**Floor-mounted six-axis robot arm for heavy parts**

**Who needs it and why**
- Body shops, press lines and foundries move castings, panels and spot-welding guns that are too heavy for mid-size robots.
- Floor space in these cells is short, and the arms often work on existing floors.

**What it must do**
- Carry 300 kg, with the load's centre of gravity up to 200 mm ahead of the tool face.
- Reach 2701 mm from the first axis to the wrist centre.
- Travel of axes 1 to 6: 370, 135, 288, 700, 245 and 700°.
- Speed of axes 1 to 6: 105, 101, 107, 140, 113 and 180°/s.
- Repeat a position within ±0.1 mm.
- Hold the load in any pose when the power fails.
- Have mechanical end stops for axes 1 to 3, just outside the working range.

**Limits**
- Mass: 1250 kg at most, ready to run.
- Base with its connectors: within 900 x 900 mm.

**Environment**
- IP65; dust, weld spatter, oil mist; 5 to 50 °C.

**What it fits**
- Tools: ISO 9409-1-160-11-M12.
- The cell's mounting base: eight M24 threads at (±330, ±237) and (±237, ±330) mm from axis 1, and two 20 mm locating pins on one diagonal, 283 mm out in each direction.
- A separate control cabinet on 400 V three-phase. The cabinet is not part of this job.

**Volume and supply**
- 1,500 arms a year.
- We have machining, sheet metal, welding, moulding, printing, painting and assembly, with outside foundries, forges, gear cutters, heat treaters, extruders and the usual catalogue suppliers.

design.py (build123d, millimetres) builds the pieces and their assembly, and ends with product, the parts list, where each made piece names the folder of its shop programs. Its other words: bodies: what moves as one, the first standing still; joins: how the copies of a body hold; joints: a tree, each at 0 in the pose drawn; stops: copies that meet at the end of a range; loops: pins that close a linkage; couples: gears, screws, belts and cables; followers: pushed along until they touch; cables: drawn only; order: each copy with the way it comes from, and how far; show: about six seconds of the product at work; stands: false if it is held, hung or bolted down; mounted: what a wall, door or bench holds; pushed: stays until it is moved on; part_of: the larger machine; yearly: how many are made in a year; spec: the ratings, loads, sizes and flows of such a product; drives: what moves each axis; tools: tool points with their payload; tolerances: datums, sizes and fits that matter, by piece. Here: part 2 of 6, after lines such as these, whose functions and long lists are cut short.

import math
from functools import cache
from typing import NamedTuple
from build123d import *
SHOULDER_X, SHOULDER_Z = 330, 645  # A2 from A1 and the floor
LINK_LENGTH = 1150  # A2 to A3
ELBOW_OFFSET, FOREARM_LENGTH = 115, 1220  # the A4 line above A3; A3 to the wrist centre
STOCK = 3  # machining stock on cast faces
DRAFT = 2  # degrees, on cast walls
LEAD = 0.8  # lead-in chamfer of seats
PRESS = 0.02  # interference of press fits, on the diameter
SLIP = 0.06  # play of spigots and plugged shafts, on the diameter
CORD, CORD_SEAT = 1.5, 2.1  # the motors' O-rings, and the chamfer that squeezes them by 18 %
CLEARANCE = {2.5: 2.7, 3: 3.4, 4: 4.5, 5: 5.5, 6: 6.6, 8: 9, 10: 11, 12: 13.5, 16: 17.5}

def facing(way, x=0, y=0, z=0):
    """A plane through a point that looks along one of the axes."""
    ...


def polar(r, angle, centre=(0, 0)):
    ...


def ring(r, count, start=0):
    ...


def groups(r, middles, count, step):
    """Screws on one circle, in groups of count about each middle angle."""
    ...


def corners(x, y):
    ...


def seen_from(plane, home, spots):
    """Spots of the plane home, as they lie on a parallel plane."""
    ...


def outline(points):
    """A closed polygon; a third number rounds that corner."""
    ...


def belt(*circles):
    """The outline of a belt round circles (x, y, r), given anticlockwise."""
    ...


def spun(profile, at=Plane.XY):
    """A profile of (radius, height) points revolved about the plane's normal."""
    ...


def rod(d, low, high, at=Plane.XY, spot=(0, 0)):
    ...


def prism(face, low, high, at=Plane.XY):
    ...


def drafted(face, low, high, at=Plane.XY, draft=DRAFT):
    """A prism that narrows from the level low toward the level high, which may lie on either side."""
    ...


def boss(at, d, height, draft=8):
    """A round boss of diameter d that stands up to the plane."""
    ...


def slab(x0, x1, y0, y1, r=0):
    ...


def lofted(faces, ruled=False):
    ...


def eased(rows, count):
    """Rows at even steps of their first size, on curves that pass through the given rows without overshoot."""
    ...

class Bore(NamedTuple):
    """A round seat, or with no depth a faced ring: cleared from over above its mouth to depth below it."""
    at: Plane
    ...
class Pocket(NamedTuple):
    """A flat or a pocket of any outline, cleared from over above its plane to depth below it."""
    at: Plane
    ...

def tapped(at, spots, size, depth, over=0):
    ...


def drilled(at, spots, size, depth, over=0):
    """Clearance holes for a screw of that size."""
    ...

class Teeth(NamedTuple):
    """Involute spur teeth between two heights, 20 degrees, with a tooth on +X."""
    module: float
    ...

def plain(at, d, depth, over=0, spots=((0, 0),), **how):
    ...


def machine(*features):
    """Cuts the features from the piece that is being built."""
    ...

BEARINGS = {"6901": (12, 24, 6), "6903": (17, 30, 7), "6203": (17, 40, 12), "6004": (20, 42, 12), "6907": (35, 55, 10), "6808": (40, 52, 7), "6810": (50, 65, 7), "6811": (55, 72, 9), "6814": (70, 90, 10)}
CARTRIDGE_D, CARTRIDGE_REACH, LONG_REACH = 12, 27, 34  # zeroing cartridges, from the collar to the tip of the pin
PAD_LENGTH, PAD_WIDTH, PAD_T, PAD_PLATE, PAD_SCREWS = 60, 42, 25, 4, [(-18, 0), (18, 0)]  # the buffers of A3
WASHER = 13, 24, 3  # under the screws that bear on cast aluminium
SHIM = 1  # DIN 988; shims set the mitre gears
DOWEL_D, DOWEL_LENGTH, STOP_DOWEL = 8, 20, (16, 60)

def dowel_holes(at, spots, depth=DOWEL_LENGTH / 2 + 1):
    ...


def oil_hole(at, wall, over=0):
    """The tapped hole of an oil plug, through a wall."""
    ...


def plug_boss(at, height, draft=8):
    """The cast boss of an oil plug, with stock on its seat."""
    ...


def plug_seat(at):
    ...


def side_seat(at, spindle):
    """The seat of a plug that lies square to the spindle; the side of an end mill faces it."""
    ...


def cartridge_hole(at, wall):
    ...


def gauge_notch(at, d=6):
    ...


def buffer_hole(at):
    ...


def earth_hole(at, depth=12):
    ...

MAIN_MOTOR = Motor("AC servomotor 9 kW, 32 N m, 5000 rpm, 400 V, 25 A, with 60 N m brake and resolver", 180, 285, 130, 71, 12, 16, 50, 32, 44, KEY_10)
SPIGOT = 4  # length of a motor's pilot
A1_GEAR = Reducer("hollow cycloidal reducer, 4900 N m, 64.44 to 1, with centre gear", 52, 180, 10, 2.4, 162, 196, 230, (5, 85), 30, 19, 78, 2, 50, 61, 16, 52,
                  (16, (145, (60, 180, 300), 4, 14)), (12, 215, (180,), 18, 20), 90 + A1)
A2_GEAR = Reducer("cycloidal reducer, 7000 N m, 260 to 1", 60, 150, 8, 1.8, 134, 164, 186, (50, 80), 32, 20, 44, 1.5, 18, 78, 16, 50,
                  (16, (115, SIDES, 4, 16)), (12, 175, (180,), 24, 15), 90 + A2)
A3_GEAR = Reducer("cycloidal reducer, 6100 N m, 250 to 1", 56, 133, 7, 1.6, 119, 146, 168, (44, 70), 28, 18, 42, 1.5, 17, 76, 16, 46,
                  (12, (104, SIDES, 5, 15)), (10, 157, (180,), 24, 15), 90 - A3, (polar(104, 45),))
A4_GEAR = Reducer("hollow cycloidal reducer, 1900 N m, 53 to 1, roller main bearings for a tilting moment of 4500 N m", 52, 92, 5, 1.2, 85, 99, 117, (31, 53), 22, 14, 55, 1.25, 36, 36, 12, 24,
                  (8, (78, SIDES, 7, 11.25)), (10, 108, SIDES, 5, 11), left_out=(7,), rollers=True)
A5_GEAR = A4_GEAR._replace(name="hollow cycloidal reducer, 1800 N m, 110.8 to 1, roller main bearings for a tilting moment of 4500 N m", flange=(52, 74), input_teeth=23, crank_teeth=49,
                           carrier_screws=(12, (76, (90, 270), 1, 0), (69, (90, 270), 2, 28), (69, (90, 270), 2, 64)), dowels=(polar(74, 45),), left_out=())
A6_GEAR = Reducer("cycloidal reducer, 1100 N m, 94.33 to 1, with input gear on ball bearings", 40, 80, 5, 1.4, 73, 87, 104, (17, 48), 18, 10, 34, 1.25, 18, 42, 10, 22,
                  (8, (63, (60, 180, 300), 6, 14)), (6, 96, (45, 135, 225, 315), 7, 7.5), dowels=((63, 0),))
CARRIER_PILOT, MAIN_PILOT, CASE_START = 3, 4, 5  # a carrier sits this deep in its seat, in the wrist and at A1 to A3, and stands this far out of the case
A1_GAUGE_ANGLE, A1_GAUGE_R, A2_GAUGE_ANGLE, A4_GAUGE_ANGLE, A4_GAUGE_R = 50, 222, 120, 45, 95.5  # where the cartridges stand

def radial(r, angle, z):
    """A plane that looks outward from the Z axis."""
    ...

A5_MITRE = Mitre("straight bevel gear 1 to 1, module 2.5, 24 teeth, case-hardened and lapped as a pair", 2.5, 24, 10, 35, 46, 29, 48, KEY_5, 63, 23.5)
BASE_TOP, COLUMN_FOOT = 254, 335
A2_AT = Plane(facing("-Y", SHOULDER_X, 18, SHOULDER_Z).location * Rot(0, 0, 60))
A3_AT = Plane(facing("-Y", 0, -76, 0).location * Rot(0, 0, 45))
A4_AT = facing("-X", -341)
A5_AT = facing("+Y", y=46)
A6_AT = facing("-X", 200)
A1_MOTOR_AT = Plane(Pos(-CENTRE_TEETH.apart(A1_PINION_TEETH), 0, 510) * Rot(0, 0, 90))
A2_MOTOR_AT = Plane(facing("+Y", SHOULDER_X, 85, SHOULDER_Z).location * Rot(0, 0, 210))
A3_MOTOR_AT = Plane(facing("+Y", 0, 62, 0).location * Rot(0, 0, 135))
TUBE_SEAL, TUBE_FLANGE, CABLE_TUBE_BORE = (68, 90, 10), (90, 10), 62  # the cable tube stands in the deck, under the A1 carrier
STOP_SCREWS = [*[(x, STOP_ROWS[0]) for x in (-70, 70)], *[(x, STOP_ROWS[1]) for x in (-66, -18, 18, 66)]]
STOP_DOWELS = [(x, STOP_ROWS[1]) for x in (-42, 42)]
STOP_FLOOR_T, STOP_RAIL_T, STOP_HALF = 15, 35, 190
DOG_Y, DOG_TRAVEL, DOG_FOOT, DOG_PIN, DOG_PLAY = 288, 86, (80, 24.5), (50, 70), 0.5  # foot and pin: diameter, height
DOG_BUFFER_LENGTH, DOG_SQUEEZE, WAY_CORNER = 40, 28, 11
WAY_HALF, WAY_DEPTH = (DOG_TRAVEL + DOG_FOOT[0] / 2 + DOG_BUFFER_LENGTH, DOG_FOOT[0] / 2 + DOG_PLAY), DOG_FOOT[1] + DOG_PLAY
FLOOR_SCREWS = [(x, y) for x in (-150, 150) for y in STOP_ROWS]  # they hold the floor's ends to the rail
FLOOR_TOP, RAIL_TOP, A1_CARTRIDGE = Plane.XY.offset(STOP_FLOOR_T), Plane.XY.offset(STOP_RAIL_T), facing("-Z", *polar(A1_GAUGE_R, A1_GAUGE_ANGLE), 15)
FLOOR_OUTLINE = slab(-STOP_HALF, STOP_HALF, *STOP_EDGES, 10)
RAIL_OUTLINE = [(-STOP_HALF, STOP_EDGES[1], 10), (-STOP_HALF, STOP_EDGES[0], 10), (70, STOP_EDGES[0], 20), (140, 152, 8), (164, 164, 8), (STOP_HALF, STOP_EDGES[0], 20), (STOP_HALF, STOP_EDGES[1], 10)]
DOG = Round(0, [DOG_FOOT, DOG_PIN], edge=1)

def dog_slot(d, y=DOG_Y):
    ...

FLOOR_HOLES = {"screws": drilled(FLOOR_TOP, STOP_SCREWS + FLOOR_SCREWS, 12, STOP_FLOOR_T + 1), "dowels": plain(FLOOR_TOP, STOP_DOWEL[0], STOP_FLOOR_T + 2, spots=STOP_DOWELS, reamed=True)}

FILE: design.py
RAIL_CUTS = {"way of the dog's foot": Pocket(facing("-Z", y=DOG_Y), slab(-WAY_HALF[0], WAY_HALF[0], -WAY_HALF[1], WAY_HALF[1], WAY_CORNER), WAY_DEPTH),
             "slot of its pin": Pocket(facing("-Z", y=DOG_Y, z=WAY_DEPTH), dog_slot(DOG_PIN[0], 0), STOP_RAIL_T - WAY_DEPTH + 0.5),
             "step of the cartridge": Pocket(A1_CARTRIDGE, slab(-70, 52, -32, 30, WAY_CORNER), 0, A1_CARTRIDGE.origin.Z),
             "counterbores": plain(RAIL_TOP, 20, 13, spots=STOP_SCREWS, flat=True)}
RAIL_HOLES = {"screws": drilled(RAIL_TOP.offset(-RAIL_CUTS["counterbores"].depth), STOP_SCREWS, 12, STOP_RAIL_T - RAIL_CUTS["counterbores"].depth + 1),
              "dowels": plain(RAIL_TOP, STOP_DOWEL[0], STOP_RAIL_T + 2, spots=STOP_DOWELS, reamed=True),
              "floor": tapped(facing("-Z"), seen_from(facing("-Z"), Plane.XY, FLOOR_SCREWS), 12, 24),
              "cartridge": cartridge_hole(A1_CARTRIDGE, STOP_RAIL_T - A1_CARTRIDGE.origin.Z + 3)}


def make_stop_floor():
    with BuildPart() as floor:
        extrude(FLOOR_OUTLINE, STOP_FLOOR_T)
        machine(*FLOOR_HOLES.values())
    return floor.part


def make_stop_rail():
    with BuildPart() as rail:
        extrude(outline(RAIL_OUTLINE), STOP_RAIL_T)
        machine(*RAIL_CUTS.values(), *RAIL_HOLES.values())
    return rail.part


@cache
def make_dog_buffer():
    with BuildPart() as buffer:
        with BuildSketch():
            RectangleRounded(DOG_BUFFER_LENGTH, DOG_FOOT[0], WAY_CORNER)
        extrude(amount=DOG_FOOT[1])
    return buffer.part


def make_stop_dog():
    with BuildPart() as dog:
        revolve(DOG.section(), Axis.Z)
    return dog.part


# ---- Column -----------------------------------------------------------------------------------
COLUMN_R, COLUMN_WALL, COLUMN_TOP = 234, 16, 684  # COLUMN_TOP: the flat that carries the resolver box
PIVOT = -475, -208, 604  # the middle of the counterbalance's rear eye
EYE_WIDTH, PIVOT_PIN_D, PIVOT_PIN_LENGTH = 48, 48, 102
BELL = [(0, COLUMN_FOOT - STOCK), (COLUMN_R, COLUMN_FOOT - STOCK), (COLUMN_R - 1, 412, 22), (190, 478, 90), (100, 508), (0, 508)]
A1_CHAMBER = [(0, 330), (193, 330), (193, 368), (220, 380, 10), (220, 408, 10), (181, 466, 60), (122, 485, 14), (100, 474), (0, 474)]
# Outrigger rows: x, right side, left side, underside, top.
OUTRIGGER = [(-452, -172, 60, 532, 688), (-300, -160, 112, 474, 688), (-170, -150, 144, 428, 690), (0, -128, 150, 412, 698), (90, -84, 130, 412, 704), (150, -44, 98, 416, 704)]
# The cheek, level by level from its inner face outward: y, then circles (x, z, r) at the shoulder, the heel and the toe.
CHEEK_R = 210
CHEEK = [(0, (330, 645, CHEEK_R), (-90, 450, 60), (130, 440, 52)), (92, (329, 645, CHEEK_R - 4), (-88, 450, 57), (125, 440, 49)),
         (114, (318, 640, 192), (-82, 450, 54), (112, 440, 47)), (165, (190, 575, 130), (-60, 448, 48), (70, 440, 42)),
         (200, (70, 505, 62), (-30, 445, 36), (35, 438, 32))]
# The knee blends the cheek into the bell. Rows: y, and x and z of its tip; then the height of its foot, the depth of its hollow, and its top on the bell.
KNEE = [(-40, 226, 410), (0, 282, 422), (80, 274, 424), (126, 192, 422)]
KNEE_FOOT, KNEE_HOLLOW, KNEE_TOP = 346, 7, (180, 474)
SHOULDER = facing("+Y", SHOULDER_X, 0, SHOULDER_Z)
A2_FACE = A2_AT.offset(MAIN_PILOT)
SIDE_VIEW = facing("-Y")  # x to the front, z up, heights to the robot's right
A2_BAY_FLOOR, A2_SCREW_SEAT = 53, 50  # the bay of the A2 motor
MOTOR_WELL = outline([(-238, -112, 24), (-6, -112, 40), (72, -66, 24), (72, 120, 24), (-238, 120, 24)])
CABLE_HATCH = slab(-345, -245, -96, 16, 24)
HORN_TOP = 896  # the horn of the rear stop
EAR_FACE = facing("-Y", PIVOT[0], PIVOT[1] + EYE_WIDTH / 2 + 0.5, PIVOT[2])
EAR_T = PIVOT_PIN_LENGTH - EYE_WIDTH - 1
EAR_ROOT = [(-450, -98, 67), (-462, -118, 62), (-490, -132, 54)]  # it flares into the outrigger's end: x, inner side, half height
EAR_BORE = EAR_ROOT[0][1] - EAR_FACE.origin.Y
TUBE_SEAT = Plane.XY.offset(498)
SIDE_PAD, REAR_PAD = facing("-Y", 21, -234, 424), facing("-Y", -341, -168, 528)  # seats of the conduit brackets
FORK_BOSSES = [facing("+Y", 18 + x, 240, 492 + z) for x, z in corners(52, 52)]  # for the transport forks
A2_BUFFERS = [facing("-Y", x, -58, z) for x, z in (polar(222, angle, (SHOULDER_X, SHOULDER_Z)) for angle in (145, 189.7))]  # drive and weight bend a bolt with 850 MPa at most
COLUMN_PLUGS = [facing("+Y", x, 206, 424) for x in (-120, 120)]  # filler and level of A1, above its gears
GAUGE_LUG = Plane(SIDE_VIEW.shift_origin((SHOULDER_X, 0, SHOULDER_Z)).location * Rot(0, 0, A2_GAUGE_ANGLE))
A2_CARTRIDGE = Plane(GAUGE_LUG.location * Pos(214, 0, 47) * Rot(0, 90 - DRAFT, 0))
BOX_AT = Plane((-390, 5, COLUMN_TOP))
BOX_FEET = [(x + 2, y - 10) for x, y in corners(40, 38)]
SUPPLY_FOOT, FORK_FOOT = Plane((-300, -104, COLUMN_TOP)), Plane((-275, 84, COLUMN_TOP))
HARNESS_FOOT = Plane(Pos(64, 0, A1_MOTOR_AT.origin.Z + STOCK) * Rot(0, 0, 90))  # on the floor of the motor well
BRACKET_SCREWS = [(-12, 0), (12, 0)]
RIM_FLUTES, TYPE_PAD = (8, -14), slab(168, 196, 361, 384, 3)  # the angles of two flutes in the cheek's rim; a raised pad on the bell
COLUMN_EARTH = Plane((-278, -62, COLUMN_TOP))
COLUMN_FOOT_CUTS = {
    "foot": Bore(facing("-Z", z=COLUMN_FOOT), 2 * COLUMN_R + 4, 0, 386, STOCK),
    "seat of the A1 case": Bore(facing("-Z", z=COLUMN_FOOT), 2 * A1_GEAR.nose + SLIP, 17, 386, lead=LEAD)}
COLUMN_TOP_CUTS = {
    "datum on the horn": Pocket(Plane.XY.offset(HORN_TOP), slab(230, 360, -12, 56, 12), 0, STOCK),
    "flat of the resolver box": Pocket(Plane.XY.offset(COLUMN_TOP), slab(-470, -250, -134, 112, 12), 0, 6),
    "seat of the A1 motor": Pocket(A1_MOTOR_AT, slab(-92, 92, -92, 92, 14), 0, STOCK),
    "pilot of the A1 motor": Bore(A1_MOTOR_AT, MAIN_MOTOR.pilot, SPIGOT + 2, 124, lead=CORD_SEAT),
    "face round the cable tube": Bore(TUBE_SEAT, 112, 0, 64, 15),
    "seat of the tube seal": Bore(TUBE_SEAT, *TUBE_SEAL[1:], 64, lead=LEAD),
    "way of the cable tube": Bore(TUBE_SEAT.offset(-TUBE_SEAL[2]), TUBE_SEAL[0] + 6, 15, 64)}
COLUMN_RIGHT_CUTS = {
    "seat of the A2 carrier": Bore(A2_FACE, 2 * A2_GEAR.face + SLIP, MAIN_PILOT, 160, STOCK, LEAD),
    "face under the A2 case": Bore(A2_FACE, 2 * A2_GEAR.nose + 6, 0, 2 * A2_GEAR.face, STOCK),
    "face of the ear": Bore(EAR_FACE, 128, 0, 38, STOCK),
    "bore of the pivot pin": Bore(EAR_FACE, PIVOT_PIN_D - 3 * PRESS, EAR_BORE, 38, lead=LEAD)}
COLUMN_LEFT_CUTS = {
    "seat of the A2 motor": Pocket(A2_MOTOR_AT, slab(-98, 98, -98, 98, 14), 0, STOCK),
    "pilot of the A2 motor": Bore(A2_MOTOR_AT, MAIN_MOTOR.pilot, SPIGOT + 2, 124, lead=CORD_SEAT),
    "spot faces of the carrier screws": plain(SHOULDER.offset(A2_SCREW_SEAT), 26, 0, 6, seen_from(SHOULDER, A2_AT, A2_GEAR.carrier_spots), flat=True),
    **{f"seat of oil plug {k}": plug_seat(at) for k, at in enumerate(COLUMN_PLUGS, 1)}}
COLUMN_HOLES = {
    "A1 case": tapped(facing("-Z", z=COLUMN_FOOT), A1_GEAR.case_spots, 12, 23),
    "A1 motor": tapped(A1_MOTOR_AT, MAIN_MOTOR.bolts, 12, 22),
    "A2 carrier": drilled(SHOULDER.offset(A2_SCREW_SEAT), seen_from(SHOULDER, A2_AT, A2_GEAR.carrier_spots), 16, 33),
    "A2 motor": tapped(A2_MOTOR_AT, MAIN_MOTOR.bolts, 12, 22),
    "resolver box": tapped(BOX_AT, BOX_FEET, 6, 24),
    "earth lead": earth_hole(COLUMN_EARTH, 24),
    **{f"bracket {k}": tapped(at, BRACKET_SCREWS, 6, 14 if k < 3 else 24) for k, at in enumerate((SIDE_PAD, REAR_PAD, SUPPLY_FOOT, FORK_FOOT), 1)},
    "harness bracket": tapped(HARNESS_FOOT, BRACKET_SCREWS, 6, 14),
    **{f"fork boss {k}": tapped(at, [(0, 0)], 12, 20) for k, at in enumerate(FORK_BOSSES, 1)},
    **{f"buffer {k}": buffer_hole(at) for k, at in enumerate(A2_BUFFERS, 1)},
    **{f"oil plug {k}": oil_hole(at, 42) for k, at in enumerate(COLUMN_PLUGS, 1)},
    "cartridge": cartridge_hole(A2_CARTRIDGE, 26)}
DRAIN_LEDGE, DRAIN_LEDGE_SIDES = slab(-243, -208, 439, 456), (116, -106)  # under the outrigger, so that the drains are drilled from a flat face
# The drains of the motor well and four holes in the stops hold the casting on the machine
COLUMN_CLAMPING = [plain(facing("-Z", z=430), 9, 56, spots=[(-229, 96), (-232, 70), (-232, -72), (-226, -106)]),
                   plain(SIDE_VIEW.offset(42), 9, 92, spots=[*(polar(226, angle, (SHOULDER_X, SHOULDER_Z)) for angle in (-79, -73.5, -68)), (286, 874)])]


def outrigger(wall=0):
    """Its top and underside fall away from the parting line on y = 0."""
    sections, slope = [], math.tan(math.radians(1.5))
    for x, y0, y1, z0, z1 in eased(OUTRIGGER, 10):
        x, y0, y1, z0, z1, r = min(max(x, OUTRIGGER[0][0] + wall), OUTRIGGER[-1][0] - 4 * wall + x / 1000 * bool(wall)), y0 + wall, y1 - wall, z0 + wall, z1 - 1.3 * wall, 22 - wall
        sections.append(facing("+X", x) * outline([(y0, z0 - y0 * slope, r), (0, z0), (y1, z0 + y1 * slope, r), (y1, z1 - y1 * slope, r), (0, z1), (y0, z1 + y0 * slope, r)]))
    return lofted(sections[:-1] if wall else sections)


def cheek(wall=0):
    levels = [(min(max(y - wall / 2, wall), CHEEK[-1][0] - wall) if wall else y, circles) for y, *circles in CHEEK]
    return lofted([facing("-Y", y=y) * belt(*[(x, z, r - wall) for x, z, r in circles]) for y, circles in levels], ruled=True)


def knee():
    sections = []
    for y, x, z in KNEE:
        foot, top = (Vector(math.sqrt(r * r - y * y), height) for r, height in ((COLUMN_R - 2, KNEE_FOOT), KNEE_TOP))
        with BuildSketch(facing("-Y", y=y)) as section:
            with BuildLine():
                SagittaArc(foot, (x, z), KNEE_HOLLOW)
                Polyline((x, z), top, (top.X, KNEE_FOOT), foot)
            make_face()
        sections.append(section.sketch.face())
    return lofted(sections, True)


def ear_root():
    y0, z = EAR_FACE.origin.Y + EAR_T / 2, PIVOT[2]
    return lofted([facing("+X", x) * outline([(y0, z - half + 4, 6), (y, z - half, 12), (y, z + half, 12), (y0, z + half - 4, 6)]) for x, y, half in EAR_ROOT])


def a2_bay(wall=0):
    return lofted([facing("-Y", y=y) * belt((SHOULDER_X, SHOULDER_Z, 146 + grown + wall), (176, 592, 44 + grown + wall)) for y, grown in ((A2_BAY_FLOOR - 5 * wall, 0), (210, 16))], True)


def scoop(wall=0):
    """Room for the lower accumulator and the cylinder's head as the counterbalance swings down."""
    r = 78 + wall
    return spun([(0, -r), (r, -r, r - 8), (r, 204 + r, r - 8), (0, 204 + r)], facing("+X", -260, -237, 450))


@cache
def column_outside():
    with BuildPart() as column:
        add(outrigger())
        add(prism(outline([(70, -124), (170, -124), (170, 0), (149, 0)]), 400, 720), mode=Mode.SUBTRACT)  # it runs out into the cheek
        add(spun(BELL))
        add(cheek())
        add([knee(), ear_root()])
        add([drafted(DRAIN_LEDGE, 0, reach, SIDE_VIEW, 1.5) for reach in DRAIN_LEDGE_SIDES])
        add([boss(at, 28, 100, 6) for at in FORK_BOSSES] + [plug_boss(at, 40) for at in COLUMN_PLUGS])
        add(drafted(TYPE_PAD, 110, 175, SIDE_VIEW) & rod(2 * COLUMN_R + 4, COLUMN_FOOT, 400))
        add([scoop(), a2_bay()], mode=Mode.SUBTRACT)
        add(drafted(slab(-91, 91, -91, 91, 16), -40, STOCK, A2_MOTOR_AT, 1.5))
        floor = A2_FACE.origin.Y - STOCK
        add(spun([(0, -1), (172, -1), (169, floor), (0, floor)], SHOULDER), mode=Mode.SUBTRACT)  # clears the A2 reducer's case
        flutes = [polar(CHEEK_R + 44, angle, (SHOULDER_X, SHOULDER_Z)) for angle in RIM_FLUTES]
        add([Solid.make_cone(50, 56, 120, facing("+Y", x, -1, z)) for x, z in flutes], mode=Mode.SUBTRACT)
        stop = outline([(*polar(r, a, (SHOULDER_X, SHOULDER_Z)), 5) for r, a in ((194, -90), (240, -82), (242, -63), (194, -64))])
        add([drafted(stop, 0, side * 39, SIDE_VIEW) for side in (1, -1)])
        add(drafted(outline([(228, 812), (234, HORN_TOP + STOCK, 30), (336, HORN_TOP + STOCK, 40), (384, 838)]), 0, -44, SIDE_VIEW))
        add(Solid.make_cone(30, 33, 60, A2_BUFFERS[1]), mode=Mode.SUBTRACT)
        add([boss(at, 64, 58, 3) for at in A2_BUFFERS] + [Solid.make_cone(35, 28, 70, facing("+Y", *A2_BUFFERS[0].offset(-58).origin))])
        lug_foot = slab(187.5, 214 + 47 * math.tan(math.radians(DRAFT)), -16, 16, 4)
        add([drafted(lug_foot, 0, reach, GAUGE_LUG) for reach in (60, -20)])
        add([drafted(belt((0, 0, 60), (90, -2, 66)), -EAR_T, -15, EAR_FACE), Solid.make_cone(59, 58, 16 + STOCK, EAR_FACE.offset(-16))])
        add([drafted(slab(-28, 28, -17, 17, 8), -depth, 0, at, 3) for at, depth in ((SIDE_PAD, 66), (REAR_PAD, 24))])
    return column.part


@cache
def column_rooms():
    """The oil chambers of A1 and A2, the hollow of outrigger and cheek, and the eye of the ear."""
    pinion, deck = tuple(A1_MOTOR_AT.origin)[:2], A1_MOTOR_AT.origin.Z + STOCK
    with BuildPart() as chamber:
        add(spun(A1_CHAMBER))
        add(scoop(COLUMN_WALL), mode=Mode.SUBTRACT)
        add([rod(124, 420, deck + 1, spot=pinion), rod(64, 470, deck + 1)])
    with BuildPart() as hollow:
        add([outrigger(COLUMN_WALL), cheek(COLUMN_WALL)])
        add([prism(MOTOR_WELL, 560, 730), prism(CABLE_HATCH, 430, 530)])
        add([spun([(r + 0.5 * bool(r), *rest) for r, *rest in BELL]), prism(slab(-226, 78, -100, 100, 20), 400, deck)], mode=Mode.SUBTRACT)  # the bell, and the motor's pedestal
        add([a2_bay(COLUMN_WALL), rod(364, 0, 27, SHOULDER), scoop(COLUMN_WALL), rod(80, -10, 60, A2_BUFFERS[1])], mode=Mode.SUBTRACT)
    return [chamber.part, hollow.part, spun([(0, 10), (80, 10), (80, 50), (62, 70), (62, 89), (0, 89)], SHOULDER), rod(38, -EAR_BORE, STOCK + 1, EAR_FACE)]


def make_column():
    with BuildPart() as column:
        add(column_outside())
        for room in column_rooms():
            add(room, mode=Mode.SUBTRACT)
        machine(*COLUMN_FOOT_CUTS.values(), *COLUMN_TOP_CUTS.values(), *COLUMN_RIGHT_CUTS.values(), *COLUMN_LEFT_CUTS.values(), *COLUMN_HOLES.values(), *COLUMN_CLAMPING)
    return column.part


# ---- Link arm ---------------------------------------------------------------------------------
# The side walls lean: each outline is given at the outer level and at the inner one.
LINK_LEVELS = -390, -120
LINK_WALL = 16
# Rows of the front and rear edge: z, half width at the outer level, and at the inner one.
LINK_EDGE = [(290, 105, 186), (450, 95, 176), (610, 84, 163), (770, 77, 152), (890, 82, 155), (990, 95, 167), (1080, 110, 178)]
LINK_HEAD_R = 120, 183
LINK_FRONT = [((102, -38), (178, -46)), ((103, 0), (180, 0)), ((104, 140), (184, 140))]  # skirt, from its corner upward
LINK_REAR = [((-122, 185), (-188, 200)), ((-160, 112), (-204, 128)), ((-215, 62), (-244, 76)), ((-250, 20), (-274, 22)),
             ((-246, -20), (-268, -28)), ((-212, -36), (-222, -48)), ((-150, -24), (-150, -34)), ((-60, -20), (-60, -30)), ((30, -36), (50, -46)), ((84, -52), (158, -63))]
LINK_REAR_ROOM = [((-109, 185), (-175, 200)), ((-126, 110), (-164, 120)), ((-126, 40), (-138, 40)), ((-112, 4), (-120, -2)), ((-94, -22), (-98, -30)), ((-88, -100), (-94, -110))]
# Rows across the thickness: z, outer ridge, outer face 290 behind and ahead of it, inner face, inner ridge.
LINK_BOW = [(-160, -298, -285, -205, -130, -128), (-90, -298, -285, -205, -130, -128), (0, -324, -290, -215, -130, -128), (80, -346, -292, -236, -132, -128),
            (170, -364, -296, -276, -148, -134), (260, -373, -302, -300, -202, -176), (380, -375, -303, -303, -230, -198), (600, -375, -303, -303, -240, -204),
            (800, -374, -301, -301, -244, -208), (900, -370, -296, -296, -238, -202), (1000, -355, -276, -276, -208, -182), (1100, -322, -252, -252, -178, -168),
            (1200, -280, -240, -240, -170, -167), (1280, -248, -225, -225, -170, -167), (1360, -214, -200, -200, -170, -167)]
LINK_SPAN, LINK_CREASE_R = 290, 14
LINK_DIP = 30  # half the width of the core's dip under the groove
HUB = facing("+Y", y=A2_AT.origin.Y - A2_GEAR.flange[1])  # the faces that take the reducers' cases
HEAD = facing("+Y", 0, A3_AT.origin.Y - A3_GEAR.flange[1], LINK_LENGTH)
RECESS, RECESS_FLOOR, RECESS_STEP = ((0, 1172, 114), (0, 1046, 36)), -226, 1088  # the conduit comes out below the step
CONDUIT_SEAT = Plane(facing("-Y", -46, RECESS_FLOOR, 1128).location * Rot(0, 0, 125))
LINK_EARTH = Plane(facing("-Y", 30, RECESS_FLOOR, 1100).location * Rot(0, 0, 180))
LUG, LUG_FACE = (-202, 23), -234  # the counterbalance's pin, and the inner face of its lug
KEEPER_AT = Plane(facing("-Y", LUG[0], PIVOT[1] + EYE_WIDTH / 2 + 0.5 - PIVOT_PIN_LENGTH, LUG[1]).location * Rot(0, 0, 33))
KEEPER_LENGTH, KEEPER_WIDTH, KEEPER_SCREWS, PIN_SCREWS = 108, 54, [(-40, 0), (40, 0)], [(-13, 0), (13, 0)]
LUG_ROOM = [(-400, -150), (-120, -150), (-152, 10), (-157, 60), (-215, 190), (-230, 300), (-400, 300)]  # the rod's eye sweeps here
LINK_BOSSES = [(x, 562 + z) for x, z in corners(78, 80)]
BOSS_FACE, LINK_PADS = facing("-Y", y=-387), [facing("-Y", 0, -356, z) for z in (200, 895)]
EAR_AT = facing("-Y", 168, -197, 1270)
EAR_DEPTH = 30
# The lug on the hub meets its buffer at A2 = -3.8; drive and weight bend its root with 100 MPa.
HUB_STOP, HUB_STOP_W = -70, 50
# The forearm's striker meets the pads 1.5 degrees beyond the range; the drive's peak presses them with 24 MPa.
# Their lugs are plain blocks
HEAD_STOPS, PAD_R, STRIKER_LEVELS = ((-37, 1), (-94, -1)), 212, (120, 162)  # the angles of the pads' faces and the way that these look
STOP_FACES = [Plane(SIDE_VIEW.shift_origin((0, 0, LINK_LENGTH)).location * Rot(0, 0, angle) * Pos(0, -way * PAD_T)) for angle, way in HEAD_STOPS]
A3_BUFFERS = [Plane(face.location * Pos(PAD_R, 0, sum(STRIKER_LEVELS) / 2) * Rot(-90 * way, 0, 0)) for face, (_, way) in zip(STOP_FACES, HEAD_STOPS)]
STOP_WEB = [(160, -48), (226, -48), (204, -65), (226, -83), (160, -83)]  # between their lugs: radius, angle
HUB_RAMP = [(186, 28), (214, 50), (238, 70), (245, 80), (238, 86), (180, 90)]  # radius, angle
LINK_PLUGS = [Plane(Pos(0, 0, z) * Rot(0, angle, 0) * Pos(0, y, r))  # a drain and a filler each for A2 and A3
              for z, angle, y, r in ((0, 215, -140, 191), (0, -25, -118, 191), (LINK_LENGTH, 258, -181, 183), (LINK_LENGTH, 330, -181, 183))]
LINK_INNER_CUTS = {
    "face of the hub": Bore(HUB, 2 * A2_GEAR.rim + 6, 0, 322, STOCK),
    "seat of the A2 case": Bore(HUB, 2 * A2_GEAR.nose + SLIP, 27, 322, lead=LEAD),
    "flank of the stop": Bore(HEAD.offset(STOCK + 0.5), 2 * A3_GEAR.rim + 10, 0, 2 * A3_GEAR.rim, 23),
    "face of the head": Bore(HEAD, 2 * A3_GEAR.rim + 10, 0, 286, STOCK + 0.5),
    "seat of the A3 case": Bore(HEAD, 2 * A3_GEAR.nose + SLIP, 25, 286, lead=LEAD),
    **{f"seat of oil plug {k}": side_seat(at, "+Y") for k, at in enumerate(LINK_PLUGS, 1)}}
LINK_OUTER_CUTS = {
    "seat of the keeper": Pocket(KEEPER_AT, belt((KEEPER_LENGTH / 2 - KEEPER_WIDTH / 2, 0, KEEPER_WIDTH / 2 + 4), (KEEPER_WIDTH / 2 - KEEPER_LENGTH / 2, 0, KEEPER_WIDTH / 2 + 4)), 0, 40),
    "bore of the pin": Bore(KEEPER_AT, PIVOT_PIN_D + 0.04, LUG_FACE - KEEPER_AT.origin.Y + 1, 38, lead=LEAD),
    **{f"pad {k}": Pocket(at, slab(-84, 84, -25, 25, 11), 0, 18) for k, at in enumerate(LINK_PADS, 1)},
    "bosses": plain(BOSS_FACE, 30, 0, STOCK, LINK_BOSSES, flat=True)}
LINK_HOLES = {
    "A2 case": tapped(HUB, [(x, -z) for x, z in seen_from(SIDE_VIEW.shift_origin((SHOULDER_X, 0, SHOULDER_Z)), A2_AT, A2_GEAR.case_spots)], 12, 23),
    "A3 case": tapped(HEAD, [(x, -z) for x, z in seen_from(SIDE_VIEW, A3_AT, A3_GEAR.case_spots)], 10, 22),
    "keeper": tapped(KEEPER_AT, KEEPER_SCREWS, 10, 17),
    "bosses": tapped(BOSS_FACE, LINK_BOSSES, 12, 18),
    **{f"pad {k}": tapped(at, [(-15, 0), (15, 0)], 8, 26) for k, at in enumerate(LINK_PADS, 1)},
    **{f"oil plug {k}": oil_hole(at, 48) for k, at in enumerate(LINK_PLUGS, 1)},
    "conduit clamp": tapped(CONDUIT_SEAT, [(0, 0)], 8, 16),
    "earth lead": earth_hole(LINK_EARTH),
    **{f"buffer {k}": tapped(at, PAD_SCREWS, 6, 15) for k, at in enumerate(A3_BUFFERS, 1)},
    "cartridge": cartridge_hole(EAR_AT, EAR_DEPTH)}
# These hold the casting on the machine
LINK_CLAMPING = [plain(SIDE_VIEW.offset(114), 9, 52, spots=[polar(r, HUB_STOP) for r in (200, 216)]), plain(SIDE_VIEW.offset(199), 9, EAR_DEPTH + 4, spots=[polar(205, 43.5, (0, LINK_LENGTH))])]


def link_outline(level, wall):
    """The arm seen from its side, at the outer (0) or inner (1) level; with a wall, the room inside, open at the skirt."""
    def points(level):
        edge = [(row[1 + level] - wall, row[0]) for row in LINK_EDGE]
        head = [polar(LINK_HEAD_R[level] - wall, angle, (0, LINK_LENGTH)) for angle in range(0, 181, 30)]
        front = [(p[level][0] - wall, p[level][1] - 5 * wall * (k == 0)) for k, p in enumerate(LINK_FRONT)]
        rear = [p[level] for p in LINK_REAR_ROOM] if wall else [p[level] for p in LINK_REAR] + front[:1]
        return front + edge + head + [(-x, z) for x, z in edge[::-1]] + rear

    guide, through = points(0), points(level)
    run = [sum(math.dist(a, b) for a, b in zip(guide[:k], guide[1:k + 1])) for k in range(len(guide))]
    curve = Edge.make_spline([Vector(p) for p in (through if wall else through[:-1])], periodic=not wall, parameters=run)
    return facing("-Y", y=LINK_LEVELS[level]) * Wire([curve, Edge.make_line(through[-1], through[0])] if wall else [curve])


def link_body(wall=0):
    sides = Solid.make_loft([link_outline(level, wall) for level in (0, 1)], ruled=True)
    sections = []
    for z, ridge, rear, front, inner, keel in eased(LINK_BOW, 24):
        roof = [(-LINK_SPAN, rear + wall), (0, ridge + wall), (LINK_SPAN, front + wall)]
        if wall:  # it dips with the groove, and keeps its thickness
            behind, ahead = (ridge + wall + (edge - ridge) * LINK_DIP / LINK_SPAN for edge in (rear, front))
            roof[1:2] = [(-LINK_DIP, behind), (0, ridge + wall + max(1, 0.6 * (-350 - ridge))), (LINK_DIP, ahead)]
        sections.append(Pos(0, 0, z) * outline([*roof, (LINK_SPAN, inner - wall), (0, keel - wall), (-LINK_SPAN, inner - wall)]))
    body = (sides & lofted(sections)).solid()
    creases = [edge for edge in body.edges() if (edge @ 0.5).Y < -260 and abs((edge @ 0.5).X) > 20 and edge.length > 300]
    return body if wall else body.fillet(LINK_CREASE_R, creases)


def hub(grown=0):
    return spun([(0, STOCK), (188 + grown, STOCK), (187 + grown, -48, 60), (166 + grown, -112, 30), (128, -128 - grown, 60), (0, -134 - grown)], HUB)


def lug_room(wall=0):
    return prism(outline([(x + wall, z) for x, z in LUG_ROOM]), 60, wall - LUG_FACE, SIDE_VIEW)


def recess():
    return drafted(belt(*[(x, z, r + 6) for x, z, r in RECESS]), 370, -RECESS_FLOOR, SIDE_VIEW, 3)


def lug(angle, inner, outer, width):
    """A stop lug that points outward at an angle."""
    return Rot(0, 0, angle) * outline([(inner, -0.7 * width), (outer, -width / 2, 6), (outer, width / 2, 6), (inner, 0.7 * width)])


@cache
def link_outside():
    head, tip, low, high = (0, LINK_LENGTH), PAD_R + PAD_LENGTH / 2 + 2, *(at.origin.Z for at in LINK_PADS)
    with BuildPart() as link:
        add(link_body())
        add([lug_room(), recess(), prism(outline([(0, -358), (62, -384), (-62, -384)]), low, high)], mode=Mode.SUBTRACT)  # the last is the groove
        add([hub(), spun([(0, STOCK), (171, STOCK), (178, -30), (160, -50), (0, -50)], HEAD)])
        add([boss(facing("-Y", x, BOSS_FACE.origin.Y - STOCK, z), 25, 70, 9) for x, z in LINK_BOSSES] + [drafted(slab(-75, 75, -27, 27, 10), -22, STOCK, at, 12) for at in LINK_PADS])
        add([prism(lug(HUB_STOP, 160, 228, HUB_STOP_W), 64, 112, SIDE_VIEW), prism(outline([polar(*p) for p in HUB_RAMP]), 64, 104, SIDE_VIEW),
             *[prism(outline([(169, 0), (tip, 0, 2), (tip, -24 * way, 6), (156, -46 * way)]), STRIKER_LEVELS[0], 184, face) for face, (_, way) in zip(STOP_FACES, HEAD_STOPS)],
             prism(outline([polar(*p, head) for p in STOP_WEB]), 148, 166, SIDE_VIEW), prism(belt((0, 0, 30), (-62, -30, 50)), -EAR_DEPTH, 0, EAR_AT), *[plug_boss(at, 28) for at in LINK_PLUGS]])
    return link.part


@cache
def link_rooms():
    """The hollow of the arm, the oil chambers of A2 and A3, and the eye of the lug."""
    with BuildPart() as hollow:
        add(link_body(LINK_WALL))
        add([hub(0.5), lug_room(LINK_WALL), rod(300, -58, 0, HEAD), prism(slab(-300, 300, -400, 0), RECESS_STEP, 1400)], mode=Mode.SUBTRACT)
    a2 = spun([(0, STOCK + 1), (161, STOCK + 1), (161, -32), (169, -42, 6), (144, -95, 20), (120, -106, 40), (0, -112)], HUB)
    a3 = spun([(0, STOCK + 1), (143, STOCK + 1), (143, -30), (136, -46, 6), (0, -46)], HEAD)
    return [hollow.part, a2, a3, rod(38, KEEPER_AT.origin.Y - LUG_FACE - 1, 40, KEEPER_AT)]


def make_link():
    with BuildPart() as link:
        add(link_outside())
        add(link_rooms(), mode=Mode.SUBTRACT)
        machine(*LINK_INNER_CUTS.values(), *LINK_OUTER_CUTS.values(), *LINK_HOLES.values(), *LINK_CLAMPING)
    return link.part


# ---- Forearm ----------------------------------------------------------------------------------
FOREARM_REAR, FOREARM_FRONT, FOREARM_WALL = facing("-X", -125, 0, ELBOW_OFFSET), facing("+X", 690, 0, ELBOW_OFFSET), 13
# Rows: x, right side, left side, top, underside, height of the lower crease, and how full the section is (2: round).
FOREARM_ROWS = [(-128, -74, 120, 244, 28, 55, 5), (0, -92, 122, 234, 26, 50, 4), (150, -106, 120, 226, 22, 44, 3.2), (300, -109, 114, 222, 20, 40, 2.8),
                (450, -112, 113, 226, 12, 35, 2.4), (600, -118, 118, 233, -2, 30, 2.05), (693, -124, 124, 239, -9, 27, 2)]
DRUM_R = 148, 128  # at the reducer and at the motor
A3_FACE = A3_AT.offset(MAIN_PILOT)
STRIKER = [(180, 42), (248, 42), (248, 55), (180, 55)]  # it meets the buffers of A3, and carries the gauge notch: radius, angle
A3_SCREW_SEAT = facing("+Y", y=-46)

A3_SCREWS = seen_from(A3_SCREW_SEAT, A3_AT, A3_GEAR.carrier_spots)
ROOF = Plane((-60, 0, 250))  # seat of the roof plate
ROOF_SCREWS = corners(48, 16)
FOREARM_PADS = [facing("-Y", x, y, ELBOW_OFFSET) for x, y in ((297, -117), (409, -119))]
LEFT_PADS = [facing("+Y", at.origin.X, 126, ELBOW_OFFSET) for at in FOREARM_PADS]
EARTH_PAD = facing("-Z", 240, 0, 16)
WRIST_PILOT, STEADY_T, STEADY_DEPTH = 190, 14, 20.5  # the steady plate lies behind the wrist's pilot
A3_NOTCH = Plane(SIDE_VIEW.location * Pos(*polar(206.5, 47.5), STRIKER_LEVELS[1]))  # it meets its cartridge at A3 = 102
CASE_LONG_SCREWS, CASE_DOWELS = [(-46, 60), (40, 72), (72, -92), (-40, -108)], [(-60, 38), (96, -84)]  # left of and below the A4 line
WRIST_SCREWS = seen_from(facing("+X"), A4_AT, A4_GEAR.case_spots)
FOREARM_RIGHT_CUTS = {
    "seat of the A3 carrier": Bore(A3_FACE, 2 * A3_GEAR.face + SLIP, MAIN_PILOT, 64, STOCK, LEAD),
    "face under the A3 case": Bore(A3_FACE, 2 * A3_GEAR.nose + 6, 0, 2 * A3_GEAR.face, STOCK)}
FOREARM_LEFT_CUTS = {
    "seat of the A3 motor": Bore(A3_MOTOR_AT, 2 * DRUM_R[1] + 3, 0, 124, STOCK),
    "pilot of the A3 motor": Bore(A3_MOTOR_AT, MAIN_MOTOR.pilot, SPIGOT + 2, 124, lead=CORD_SEAT),
    "spot faces of the carrier screws": plain(A3_SCREW_SEAT, WASHER[1] + 0.6, 0, STOCK + 2, A3_SCREWS, flat=True)}
SCREW_WAYS = plain(A3_SCREW_SEAT.offset(STOCK + 1), WASHER[1] + 1, 0, 108, A3_SCREWS, pointed=True)  # through the motor's wall
FOREARM_FRONT_CUTS = {
    "front face": Bore(FOREARM_FRONT, 254, 0, 184, STOCK),
    "seat of the wrist": Bore(FOREARM_FRONT, WRIST_PILOT + SLIP, STEADY_DEPTH, 184, lead=LEAD)}
FOREARM_REAR_CUTS = {
    "rear face": Pocket(FOREARM_REAR, slab(-92, 132, -140, 196, 12), 0, STOCK),
    "seat of the shaft seal": Bore(FOREARM_REAR, 80, 8.5, 70, lead=LEAD)}
FOREARM_HOLES = {
    "A3 carrier": drilled(A3_SCREW_SEAT, A3_SCREWS, 12, 31),
    "A3 motor": tapped(A3_MOTOR_AT, MAIN_MOTOR.bolts, 12, 22),
    "wrist": tapped(FOREARM_FRONT, WRIST_SCREWS, 10, 25),
    "gear case": tapped(FOREARM_REAR, CASE_LONG_SCREWS, 8, 16),
    "dowels": dowel_holes(FOREARM_REAR, CASE_DOWELS),
    "diamond pin": dowel_holes(A3_AT, A3_GEAR.dowels),
    "gauge notch": gauge_notch(A3_NOTCH),
    "roof plate": tapped(ROOF, ROOF_SCREWS, 8, 16),
    **{f"pad {k}": tapped(at, [(-20, 0), (20, 0)], 6, 10) for k, at in enumerate(FOREARM_PADS, 1)},
    "earth lead": earth_hole(EARTH_PAD)}
# These holes hold and locate the casting on the machine: standing on either end, and lying on either side
END_CLAMPS, SIDE_CLAMPS = groups(68, (-90,), 3, 30), [(163, 8), (ROOF.origin.X + 24, ROOF.origin.Z - 8)]
FOREARM_CLAMPING = {"sinks": plain(FOREARM_REAR, 14, 7, STOCK, END_CLAMPS, pointed=True), "standing": plain(FOREARM_REAR, 9, 27, STOCK, END_CLAMPS, pointed=True),
                    "lying": plain(SIDE_VIEW, 9, 2, 84, SIDE_CLAMPS), "lying, from the left": plain(facing("+Y"), 9, 2, 70, seen_from(facing("+Y"), SIDE_VIEW, SIDE_CLAMPS))}


def forearm_section(x, right, left, top, under, crease, full, wall=0):
    """An arch over a shallow keel; both are highest and lowest on the parting line y = 0."""
    rise, low = top - wall - ELBOW_OFFSET, crease + 0.7 * wall
    drop = math.degrees(math.asin(min(0.8, (ELBOW_OFFSET - low) / ((left - right) / 2 - wall + 4 * (full - 2)))))
    points = []
    for k in range(13):
        c, s = polar(1, -drop + (180 + 2 * drop) * k / 12)
        n = full if s > 0 else 2 + (full - 2) * 0.3
        reach = (abs(c / ((left if c > 0 else -right) - wall)) ** n + abs(s / rise) ** n) ** (-1 / n)
        points.append(Vector(reach * c, ELBOW_OFFSET + reach * s))
    keel = Vector(0, under + wall)
    belly = [Edge.make_tangent_arc(keel, (way, 0), end) for way, end in ((-1, points[-1]), (1, points[0]))]
    return facing("+X", x) * Wire([Edge.make_spline(points, parameters=list(range(13))), *belly])


def drum(y, r):
    """The A3 drum at one level; in front it sweeps up into the arm."""
    with BuildSketch(facing("-Y", y=y)) as sketch:
        with BuildLine():
            CenterArc((0, 0), r, 140, 185)
            sweep_in = TangentArc(polar(r, 325), (r + 112, 44), tangent=polar(1, 55))
            Polyline(sweep_in @ 1, (r + 112, 70), (60, r - 10), polar(r, 140))
        make_face()
    return sketch.sketch.face()


@cache
def forearm_outside():
    with BuildPart() as arm:
        add(lofted([drum(y, r) for y, r in zip((A3_FACE.origin.Y - STOCK, A3_MOTOR_AT.origin.Y + STOCK), DRUM_R)], True))
        split(bisect_by=FOREARM_REAR.offset(STOCK), keep=Keep.BOTTOM)
        add(Solid.make_loft([forearm_section(*row) for row in FOREARM_ROWS]))
        add([spun([(0, STOCK), (172, STOCK), (175, 60), (0, 60)], A3_FACE), spun([(0, STOCK), (130, STOCK), (136, 70), (0, 70)], A3_MOTOR_AT)], mode=Mode.SUBTRACT)  # room for reducer and motor
        lugs = [outline([(270, 205), (306, 205), (303, 265, 6), (273, 265, 6)]), slab(ROOF.origin.X - 62, ROOF.origin.X + 62, 215, ROOF.origin.Z, 3), slab(228, 252, 16, 32, 3), slab(345, 393, 14, 30, 3)]
        add([drafted(face, 0, reach, SIDE_VIEW, draft) for face, sides, draft in zip(lugs, ((12, -75), (26, -26), (12, -12), (12, -12)), (4, 0, 0, 3)) for reach in sides])
        add([drafted(outline([(112, 138), (146, 100), (198, 100), (226, 122), (182, 200), (150, 214)]), 40, 116, SIDE_VIEW, 3),  # the stop block
             drafted(outline([(*polar(*p), 6) for p in STRIKER]), 60, STRIKER_LEVELS[1], SIDE_VIEW, 1.5),
             *[drafted(slab(-34, 34, -19, 19, 8), -16, 0, at, 22) for at in FOREARM_PADS], *[drafted(slab(-40, 40, -27, 27, 10), -22, 0, at, 12) for at in LEFT_PADS],
             drafted(outline([(596, -2, 6), (656, -8, 6), (636, 50, 6)]), 0, 66, SIDE_VIEW, 7)])
    return arm.part


@cache
def forearm_room():
    rear = FOREARM_REAR.origin.X + 24
    rows = [(max(x, rear), *rest) for x, *rest in FOREARM_ROWS]
    with BuildPart() as room:
        add(Solid.make_loft([forearm_section(*row, FOREARM_WALL) for row in rows]))
        split(bisect_by=FOREARM_FRONT.offset(-36), keep=Keep.BOTTOM)  # the flange for the wrist
        add(lofted([drum(y, r - FOREARM_WALL - 2) for y, r in zip((A3_FACE.origin.Y + 14, A3_MOTOR_AT.origin.Y - 14), DRUM_R)], True) & Solid.make_box(230, 300, 400, Plane((rear + 0.5, -150, -200))))
        add([rod(244, A3_FACE.origin.Y - 60, A3_SCREW_SEAT.origin.Y + STOCK, facing("+Y")), rod(290, -26, 80, A3_MOTOR_AT), rod(360, -13, 60, A3_FACE),
             spun([(0, -80), (46, -80), (46, -10), (76, 28), (76, 60), (0, 60)], facing("+Y"))], mode=Mode.SUBTRACT)  # the walls of reducer, motor and pinion
        add([rod(70, -30, STOCK + 1, FOREARM_REAR), rod(184, -50, STOCK + 1, FOREARM_FRONT)])
    return room.part


def pinion_tunnel():
    return spun([(0, -84), (32, -84), (32, -6), (62, 32), (62, 67), (0, 67)], facing("+Y"))


def make_forearm():
    with BuildPart() as arm:
        add(forearm_outside())
        add([forearm_room(), pinion_tunnel()], mode=Mode.SUBTRACT)
        machine(*FOREARM_RIGHT_CUTS.values(), *FOREARM_LEFT_CUTS.values(), *FOREARM_FRONT_CUTS.values(), *FOREARM_REAR_CUTS.values(), SCREW_WAYS, *FOREARM_HOLES.values(),
                *FOREARM_CLAMPING.values())
    return arm.part


# ---- Wrist: the origin is the wrist centre ----------------------------------------------------
HOUSING_AT = facing("+X", FOREARM_FRONT.origin.X - FOREARM_LENGTH)
HOUSING_LENGTH, HOUSING_R = 136, (123, 117)
HOUSING_WEB = 62, 88
HOUSING_PLUG = Plane(Pos(0, -120, 98) * Rot(90, 0, 0))
HOUSING_ROOMS = 176, 59, 184  # cored: behind, through and before the web
HOUSING_SEATS = {"seal": Bore(facing("-Z", z=HOUSING_WEB[0]), 65, 8, lead=LEAD), "bearing": Bore(Plane.XY.offset(HOUSING_WEB[1]), 65, 7, lead=LEAD),
                 "reducer": Bore(Plane.XY.offset(HOUSING_LENGTH), 2 * A4_GEAR.nose + SLIP, 22, lead=LEAD)}
HOUSING_HOLES = {"screws": drilled(Plane.XY.offset(HOUSING_LENGTH), WRIST_SCREWS, 10, HOUSING_LENGTH + 1), "oil plug": oil_hole(HOUSING_PLUG, 34)}


def housing_body(stock=0):
    front, pilot, more = HOUSING_LENGTH + stock, WRIST_PILOT / 2 + stock, stock * (HOUSING_R[0] - HOUSING_R[1]) / HOUSING_LENGTH
    return spun([(0, -6 - stock), (pilot - LEAD, -6 - stock), (pilot, LEAD - 6 - stock), (pilot + stock / 4, -stock), (HOUSING_R[0] + more, -stock), (HOUSING_R[1] - more, front), (0, front)])


def housing_room():
    (rear, way, front), (low, high), end = (d / 2 for d in HOUSING_ROOMS), HOUSING_WEB, HOUSING_LENGTH + STOCK + 1
    return spun([(0, -30), (rear, -30), (rear, low, 6), (way, low), (way, high), (front, high, 6), (front, end), (0, end)])


def housing_boss():
    return lofted([HOUSING_PLUG.offset(low) * outline([(-w - 1.5, -98), (w + 1.5, -98), (w, 15, 8), (-w, 15, 8)]) for low, w in ((STOCK - 8, 18), (STOCK, 14))], True)


def make_wrist_housing():
    with BuildPart() as housing:
        add([housing_body(), housing_boss()])
        add(housing_room(), mode=Mode.SUBTRACT)
        machine(*HOUSING_SEATS.values(), plug_seat(HOUSING_PLUG), *HOUSING_HOLES.values())
    return housing.part


NECK_FLANGE, NECK_FLANGE_R = (A4_AT.origin.X - CARRIER_PILOT, -314), 98
NECK_ROWS = [(-318, -64, 64, 63, 44), (-24, -51, 45, 47, 22)]  # x, right side, left side, half height, corner radius
NECK_HEAD_R, NECK_SIDE, DISC_R, DISC_Y = 55, facing("-Y", y=-55), 88, 34
NECK_ROOT_R = 71  # outside it the flange is faced for the heads of the A4 carrier screws
NECK_REAR, NECK_FRONT, DISC_FACE = A4_AT.offset(CARRIER_PILOT), facing("+X", NECK_HEAD_R), A5_AT.offset(CARRIER_PILOT)
MITRE_ROOM, CAP_AT = 65, facing("+X", 35)
FORK_NEEDLES, FORK_SEAL = (50, 62, 15), (50, 62, 5)  # the side arm bears on the neck through its quill, and shares the hand's moment with the A5 reducer
FORK_SEAT = FORK_NEEDLES[2] + FORK_SEAL[2] + 0.5
NECK_PLUG_ANGLE = 130
NECK_PLUG = Plane(Pos(-278, 0, 0) * Rot(NECK_PLUG_ANGLE, 0, 0) * Pos(0, 0, 70))
A4_CARTRIDGE = Plane(facing("+X", NECK_FLANGE[0] + CARTRIDGE_REACH - 1).location * Pos(polar(A4_GAUGE_R, A4_GAUGE_ANGLE)))
A5_GAUGE_R, A5_GAUGE_Y = 137, 80.5
A5_NOTCH = facing("+Y", -A5_GAUGE_R, A5_GAUGE_Y - CARTRIDGE_REACH - 1.2)
NECK_REAR_CUTS = {
    "rear face": Bore(NECK_REAR, 2 * A4_GAUGE_R + 28, 0, 48, STOCK),
    "seat of the A4 carrier": Bore(NECK_REAR, 2 * A4_GEAR.face + SLIP, CARRIER_PILOT, 48, lead=LEAD),
    "rear bearing seat": Bore(A4_AT, *BEARINGS["6907"][1:], 48, lead=LEAD),
    "carrier screws": drilled(A4_AT, A4_GEAR.carrier_spots, 8, NECK_FLANGE[1] + STOCK - A4_AT.origin.X + 1)}
NECK_FRONT_CUTS = {
    "room of the mitre gears": Bore(NECK_FRONT, MITRE_ROOM, NECK_HEAD_R + A5_MITRE.back + SHIM, 59, DISC_R - NECK_HEAD_R + 1),
    "front bearing seat": Bore(facing("+X", -A5_MITRE.back - SHIM), *BEARINGS["6907"][1:], 48)}
NECK_LEFT_CUTS = {
    "face of the disc": Bore(DISC_FACE, 2 * DISC_R + 4, 0, 58, STOCK),
    "seat of the A5 carrier": Bore(DISC_FACE, 2 * A5_GEAR.face + SLIP, CARRIER_PILOT, 58, lead=LEAD),
    "way of the mitre gear": Bore(A5_AT, MITRE_ROOM - 1, A5_AT.origin.Y, 58),
    "carrier screws": drilled(A5_AT, A5_GEAR.carrier_spots, 12, A5_AT.origin.Y - DISC_Y + STOCK + 1),
    "diamond pin": dowel_holes(A5_AT, A5_GEAR.dowels, A5_AT.origin.Y - DISC_Y + STOCK + 1)}
NECK_RIGHT_CUTS = {
    "seat of bearing and seal": Bore(NECK_SIDE, FORK_NEEDLES[1] - PRESS, FORK_SEAT, 57, lead=LEAD),
    "spot faces of the carrier screws": plain(facing("-Y", y=DISC_Y), 20, 0, STOCK + 1, seen_from(SIDE_VIEW, A5_AT, A5_GEAR.carrier_spots), flat=True)}
NECK_HOLES = {"oil plug": oil_hole(NECK_PLUG, 26), "cartridge": cartridge_hole(A4_CARTRIDGE, CARTRIDGE_REACH), "gauge notch": gauge_notch(A5_NOTCH)}


def neck_section(x, right, left, half, r, wall=0):
    """Its sides fall away from the parting line on z = 0."""
    right, left, half, r = right + wall, left - wall, half - wall, r - wall / 2
    return facing("+X", x) * outline([(right, 0), (right + 2, -half, r), (left - 2, -half, r), (left, 0), (left - 2, half, r), (right + 2, half, r)])


@cache
def neck_outside():
    rear, front = NECK_FLANGE
    with BuildPart() as neck:
        add(lofted([neck_section(*row) for row in NECK_ROWS], True))
        add(spun([(0, rear - STOCK), (NECK_FLANGE_R, rear - STOCK), (NECK_FLANGE_R, front + STOCK, 6), (0, front + STOCK)], facing("+X")))
        add(spun([(0, NECK_SIDE.origin.Y), (NECK_HEAD_R, NECK_SIDE.origin.Y, 5), (NECK_HEAD_R, DISC_Y - STOCK, 3), (DISC_R, DISC_Y - STOCK, 3), (DISC_R, DISC_FACE.origin.Y + STOCK), (0, DISC_FACE.origin.Y + STOCK)], facing("+Y")))
        add([plug_boss(NECK_PLUG, 14, 25), rod(24, 1 - CARTRIDGE_REACH - STOCK, 0, A4_CARTRIDGE)])
        add(rod(25, 0, 8, A4_CARTRIDGE), mode=Mode.SUBTRACT)
    return neck.part


@cache
def neck_room():
    rows = [(-302, *NECK_ROWS[0][1:]), (-74, -53, 48, 50, 26)]
    with BuildPart() as room:
        add(lofted([neck_section(*row, 14) for row in rows], True))
        add([rod(48, NECK_FLANGE[0] - STOCK - 1, 0, facing("+X")), rod(59, -A5_MITRE.back + 2, NECK_HEAD_R + 2, facing("+X")),
             rod(57, NECK_SIDE.origin.Y - 1, 0, facing("+Y")), rod(58, 0, DISC_FACE.origin.Y + STOCK + 1, facing("+Y"))])
    return room.part


def make_neck():
    with BuildPart() as neck:
        add(neck_outside())
        add(neck_room(), mode=Mode.SUBTRACT)
        revolve(slab(NECK_FLANGE[1], NECK_FLANGE[1] + STOCK + 1, NECK_ROOT_R, NECK_FLANGE_R + 1), Axis.X, mode=Mode.SUBTRACT)
        machine(*NECK_REAR_CUTS.values(), *NECK_FRONT_CUTS.values(), *NECK_LEFT_CUTS.values(), *NECK_RIGHT_CUTS.values(), plug_seat(NECK_PLUG), *NECK_HOLES.values())
    return neck.part


A5_SWING, NECK_CLEAR = 122.5, 56  # the fork clears the neck by this much from its axis
FORK = -57, 51  # the inner faces of side arm and ring
RING_FACE, A5_CASE_SEAT = facing("+Y", y=128), A5_AT.offset(A5_GEAR.flange[0])
RING = [(0, FORK[1]), (106, FORK[1], 3), (120, 78, 60), (125, 105, 80), (124, RING_FACE.origin.Y + STOCK), (0, RING_FACE.origin.Y + STOCK)]
A6_CASE_SEAT = facing("+X", A6_AT.origin.X - A6_GEAR.flange[1])
HAND = [(0, 56), (58, 62, 40), (88, 92, 60), (A6_GEAR.rim, 126, 60), (A6_GEAR.rim, A6_CASE_SEAT.origin.X + STOCK), (0, A6_CASE_SEAT.origin.X + STOCK)]
SIDE_FACE, SIDE_FLOOR = facing("-Y", y=-116), facing("-Y", y=-84)
SIDE_ARM = [(-60, 0, 110), (-47, -60, 14), (45, -66, 500), (138, -59, 14), (151, 0, 110), (138, 59, 14), (45, 66, 500), (-47, 60, 14)]
SIDE_SCREWS = [(x, way * z) for x, z in ((-36, 49), (45, 55), (127, 48)) for way in (1, -1)]
SIDE_TEETH = Teeth(2, 25, 98, 112)  # heights along the cross shafts
SIDE_STEP = SIDE_TEETH.module * SIDE_TEETH.count
CROSS_SHAFTS = [(0, 0), (2 * SIDE_STEP, 0)]
QUILL_D, QUILL_SCREWS, SIDE_ROOM = FORK_NEEDLES[0], ring(32, 4, 45), 40
QUILL_BORES = (QUILL_D - PRESS, 28), (QUILL_D + SLIP, 74)  # diameter, depth; the quill on the A5 axis carries the side arm, and is pressed in
SWING_PLUGS, A5_CARTRIDGE = [facing("-Z", 112, -86, -64), facing("+Z", 112, -86, 64)], facing("+Y", -A5_GAUGE_R, A5_GAUGE_Y)
SWING_LEFT_CUTS = {
    "face of the ring": Bore(RING_FACE, 254, 0, 228, STOCK),
    "seat of the cover": Bore(RING_FACE, 2 * A5_GEAR.rim + 0.4, RING_FACE.origin.Y - A5_CASE_SEAT.origin.Y, 222, lead=LEAD),
    "seat of the A5 case": Bore(A5_CASE_SEAT, 2 * A5_GEAR.nose + SLIP, A5_CASE_SEAT.origin.Y - FORK[1] + 1, 192, lead=LEAD),
    "A5 case": tapped(A5_CASE_SEAT, A5_GEAR.case_spots, 10, 17)}
SWING_RIGHT_CUTS = {
    "face of the side arm": Pocket(SIDE_FACE, slab(-66, 156, -72, 72, 12), 0, STOCK),
    "room of the side gears": Pocket(SIDE_FACE, belt(*[(*spot, SIDE_ROOM) for spot in CROSS_SHAFTS]), SIDE_FLOOR.origin.Y - SIDE_FACE.origin.Y),
    **{f"bore of quill {k}": Bore(SIDE_FLOOR.shift_origin((x, SIDE_FLOOR.origin.Y, 0)), *bore, QUILL_D - 2 * STOCK, lead=LEAD) for k, ((x, _), bore) in enumerate(zip(CROSS_SHAFTS, QUILL_BORES), 1)},
    "idler pin": plain(SIDE_FLOOR, 16, 19, spots=[(SIDE_STEP, 0)], reamed=True),
    "quills": tapped(SIDE_FLOOR, [(x + u, v) for x, _ in CROSS_SHAFTS for u, v in QUILL_SCREWS], 5, 14),
    "side cover": tapped(SIDE_FACE, SIDE_SCREWS, 5, 13)}
SWING_FRONT_CUTS = {
    "front face": Bore(A6_CASE_SEAT, 2 * A6_GEAR.rim + 4, 0, 168, STOCK),
    "seat of the A6 case": Bore(A6_CASE_SEAT, 2 * A6_GEAR.nose + SLIP, 11, 168, lead=LEAD),
    "A6 case": tapped(A6_CASE_SEAT, A6_GEAR.case_spots, 6, 16)}
SWING_CLAMPING = plain(A5_CASE_SEAT, 8.5, 50, 6, A5_GEAR.case_spots[7::10])  # two of the threads run through to hold the casting
SWING_HOLES = {**{f"oil plug {k}": oil_hole(at, 28) for k, at in enumerate(SWING_PLUGS, 1)}, "cartridge": cartridge_hole(A5_CARTRIDGE, 25),
               **{f"hole {k} in the rim": plain(Plane(facing("+Y").location * radial(124.5, angle, 120).location), 9, 3, 0.5, pointed=True) for k, angle in enumerate((52, 60.5, 69), 1)}}


@cache
def swing_outside():
    slant = 180 - A5_SWING
    tip = NECK_CLEAR / math.sin(math.radians(slant)), 0
    with BuildPart() as swing:
        add(spun(HAND, facing("+X")))
        add([prism(outline([(-10, -140), polar(170, -slant, tip), (*tip, 8), polar(170, slant, tip), (-10, 140)]), *FORK, facing("+Y")),
             rod(2 * DISC_R + 6, DISC_Y - 14, FORK[1], facing("+Y"))], mode=Mode.SUBTRACT)  # the neck, its disc and the screw heads swing here
        add([spun(RING, facing("+Y")), prism(outline(SIDE_ARM), -FORK[0], STOCK - SIDE_FACE.origin.Y, SIDE_VIEW), *[plug_boss(at, 8) for at in SWING_PLUGS]])
        add(prism(belt((0, 0, 13), (32, 0, 18)), -25, 0, A5_CARTRIDGE))
    return swing.part


@cache
def swing_rooms():
    """The bore of the ring, and the rooms of the A6 gears and the side gears."""
    seat, front, floor = A5_CASE_SEAT.origin.Y + STOCK, A6_CASE_SEAT.origin.X, -SIDE_FLOOR.origin.Y + STOCK
    with BuildPart() as gears:
        add(spun([(0, 99), (25, 99, 6), (33, 106), (70, 125, 6), (70, front - 8), (84, front - 8), (84, front + STOCK + 1), (0, front + STOCK + 1)], facing("+X")))
        add([rod(QUILL_D - 2 * STOCK, low, floor + 1, SIDE_VIEW, spot) for spot, low in zip(CROSS_SHAFTS, (-FORK[0] - 1, 0))] + [prism(belt(*[(*spot, SIDE_ROOM - STOCK) for spot in CROSS_SHAFTS]), floor, STOCK + 1 - SIDE_FACE.origin.Y, SIDE_VIEW)])
    return [gears.part, spun([(0, FORK[1] - 1), (96, FORK[1] - 1), (96, seat), (114, seat), (114, RING_FACE.origin.Y + STOCK + 1), (0, RING_FACE.origin.Y + STOCK + 1)], facing("+Y"))]


def make_swing_housing():
    with BuildPart() as swing:
        add(swing_outside())
        add(swing_rooms(), mode=Mode.SUBTRACT)
        machine(*SWING_LEFT_CUTS.values(), *SWING_RIGHT_CUTS.values(), *SWING_FRONT_CUTS.values(), *map(plug_seat, SWING_PLUGS), *SWING_HOLES.values(), SWING_CLAMPING)
    return swing.part


SIDE_COVER_EDGE, SIDE_COVER_CROWN = 7, 13
SIDE_GASKET_T, SIDE_GASKET_SET = 1, 0.85  # free and squeezed
SIDE_COVER_HOLES = {"counterbores": plain(Plane.XY.offset(4), 10, 0, SIDE_COVER_CROWN - 4, SIDE_SCREWS, flat=True), "screws": drilled(Plane.XY.offset(4), SIDE_SCREWS, 5, 5)}


def side_cover_body(stock=0):
    with BuildPart() as cover:
        extrude(outline(SIDE_ARM), SIDE_COVER_CROWN + 1, taper=4)
        add(prism(outline([(-70, -1), (70, -1), (70, SIDE_COVER_EDGE), (0, SIDE_COVER_CROWN), (-70, SIDE_COVER_EDGE)]), -70, 160, facing("+X")), mode=Mode.INTERSECT)
        if stock:
            add(drafted(outline(SIDE_ARM), 0, -stock))
    return cover.part


def make_side_cover():
    with BuildPart() as cover:
        add(side_cover_body())
        machine(*SIDE_COVER_HOLES.values())
    return cover.part


def side_gasket_face():
    with BuildSketch() as sketch:
        add(outline(SIDE_ARM))
        add(belt(*[(*spot, SIDE_ROOM + 2) for spot in CROSS_SHAFTS]), mode=Mode.SUBTRACT)
        with Locations(*SIDE_SCREWS):
            Circle(CLEARANCE[5] / 2, mode=Mode.SUBTRACT)
    return sketch.sketch.face()


def make_side_gasket():
    with BuildPart() as gasket:
        extrude(side_gasket_face(), SIDE_GASKET_T)
    return gasket.part
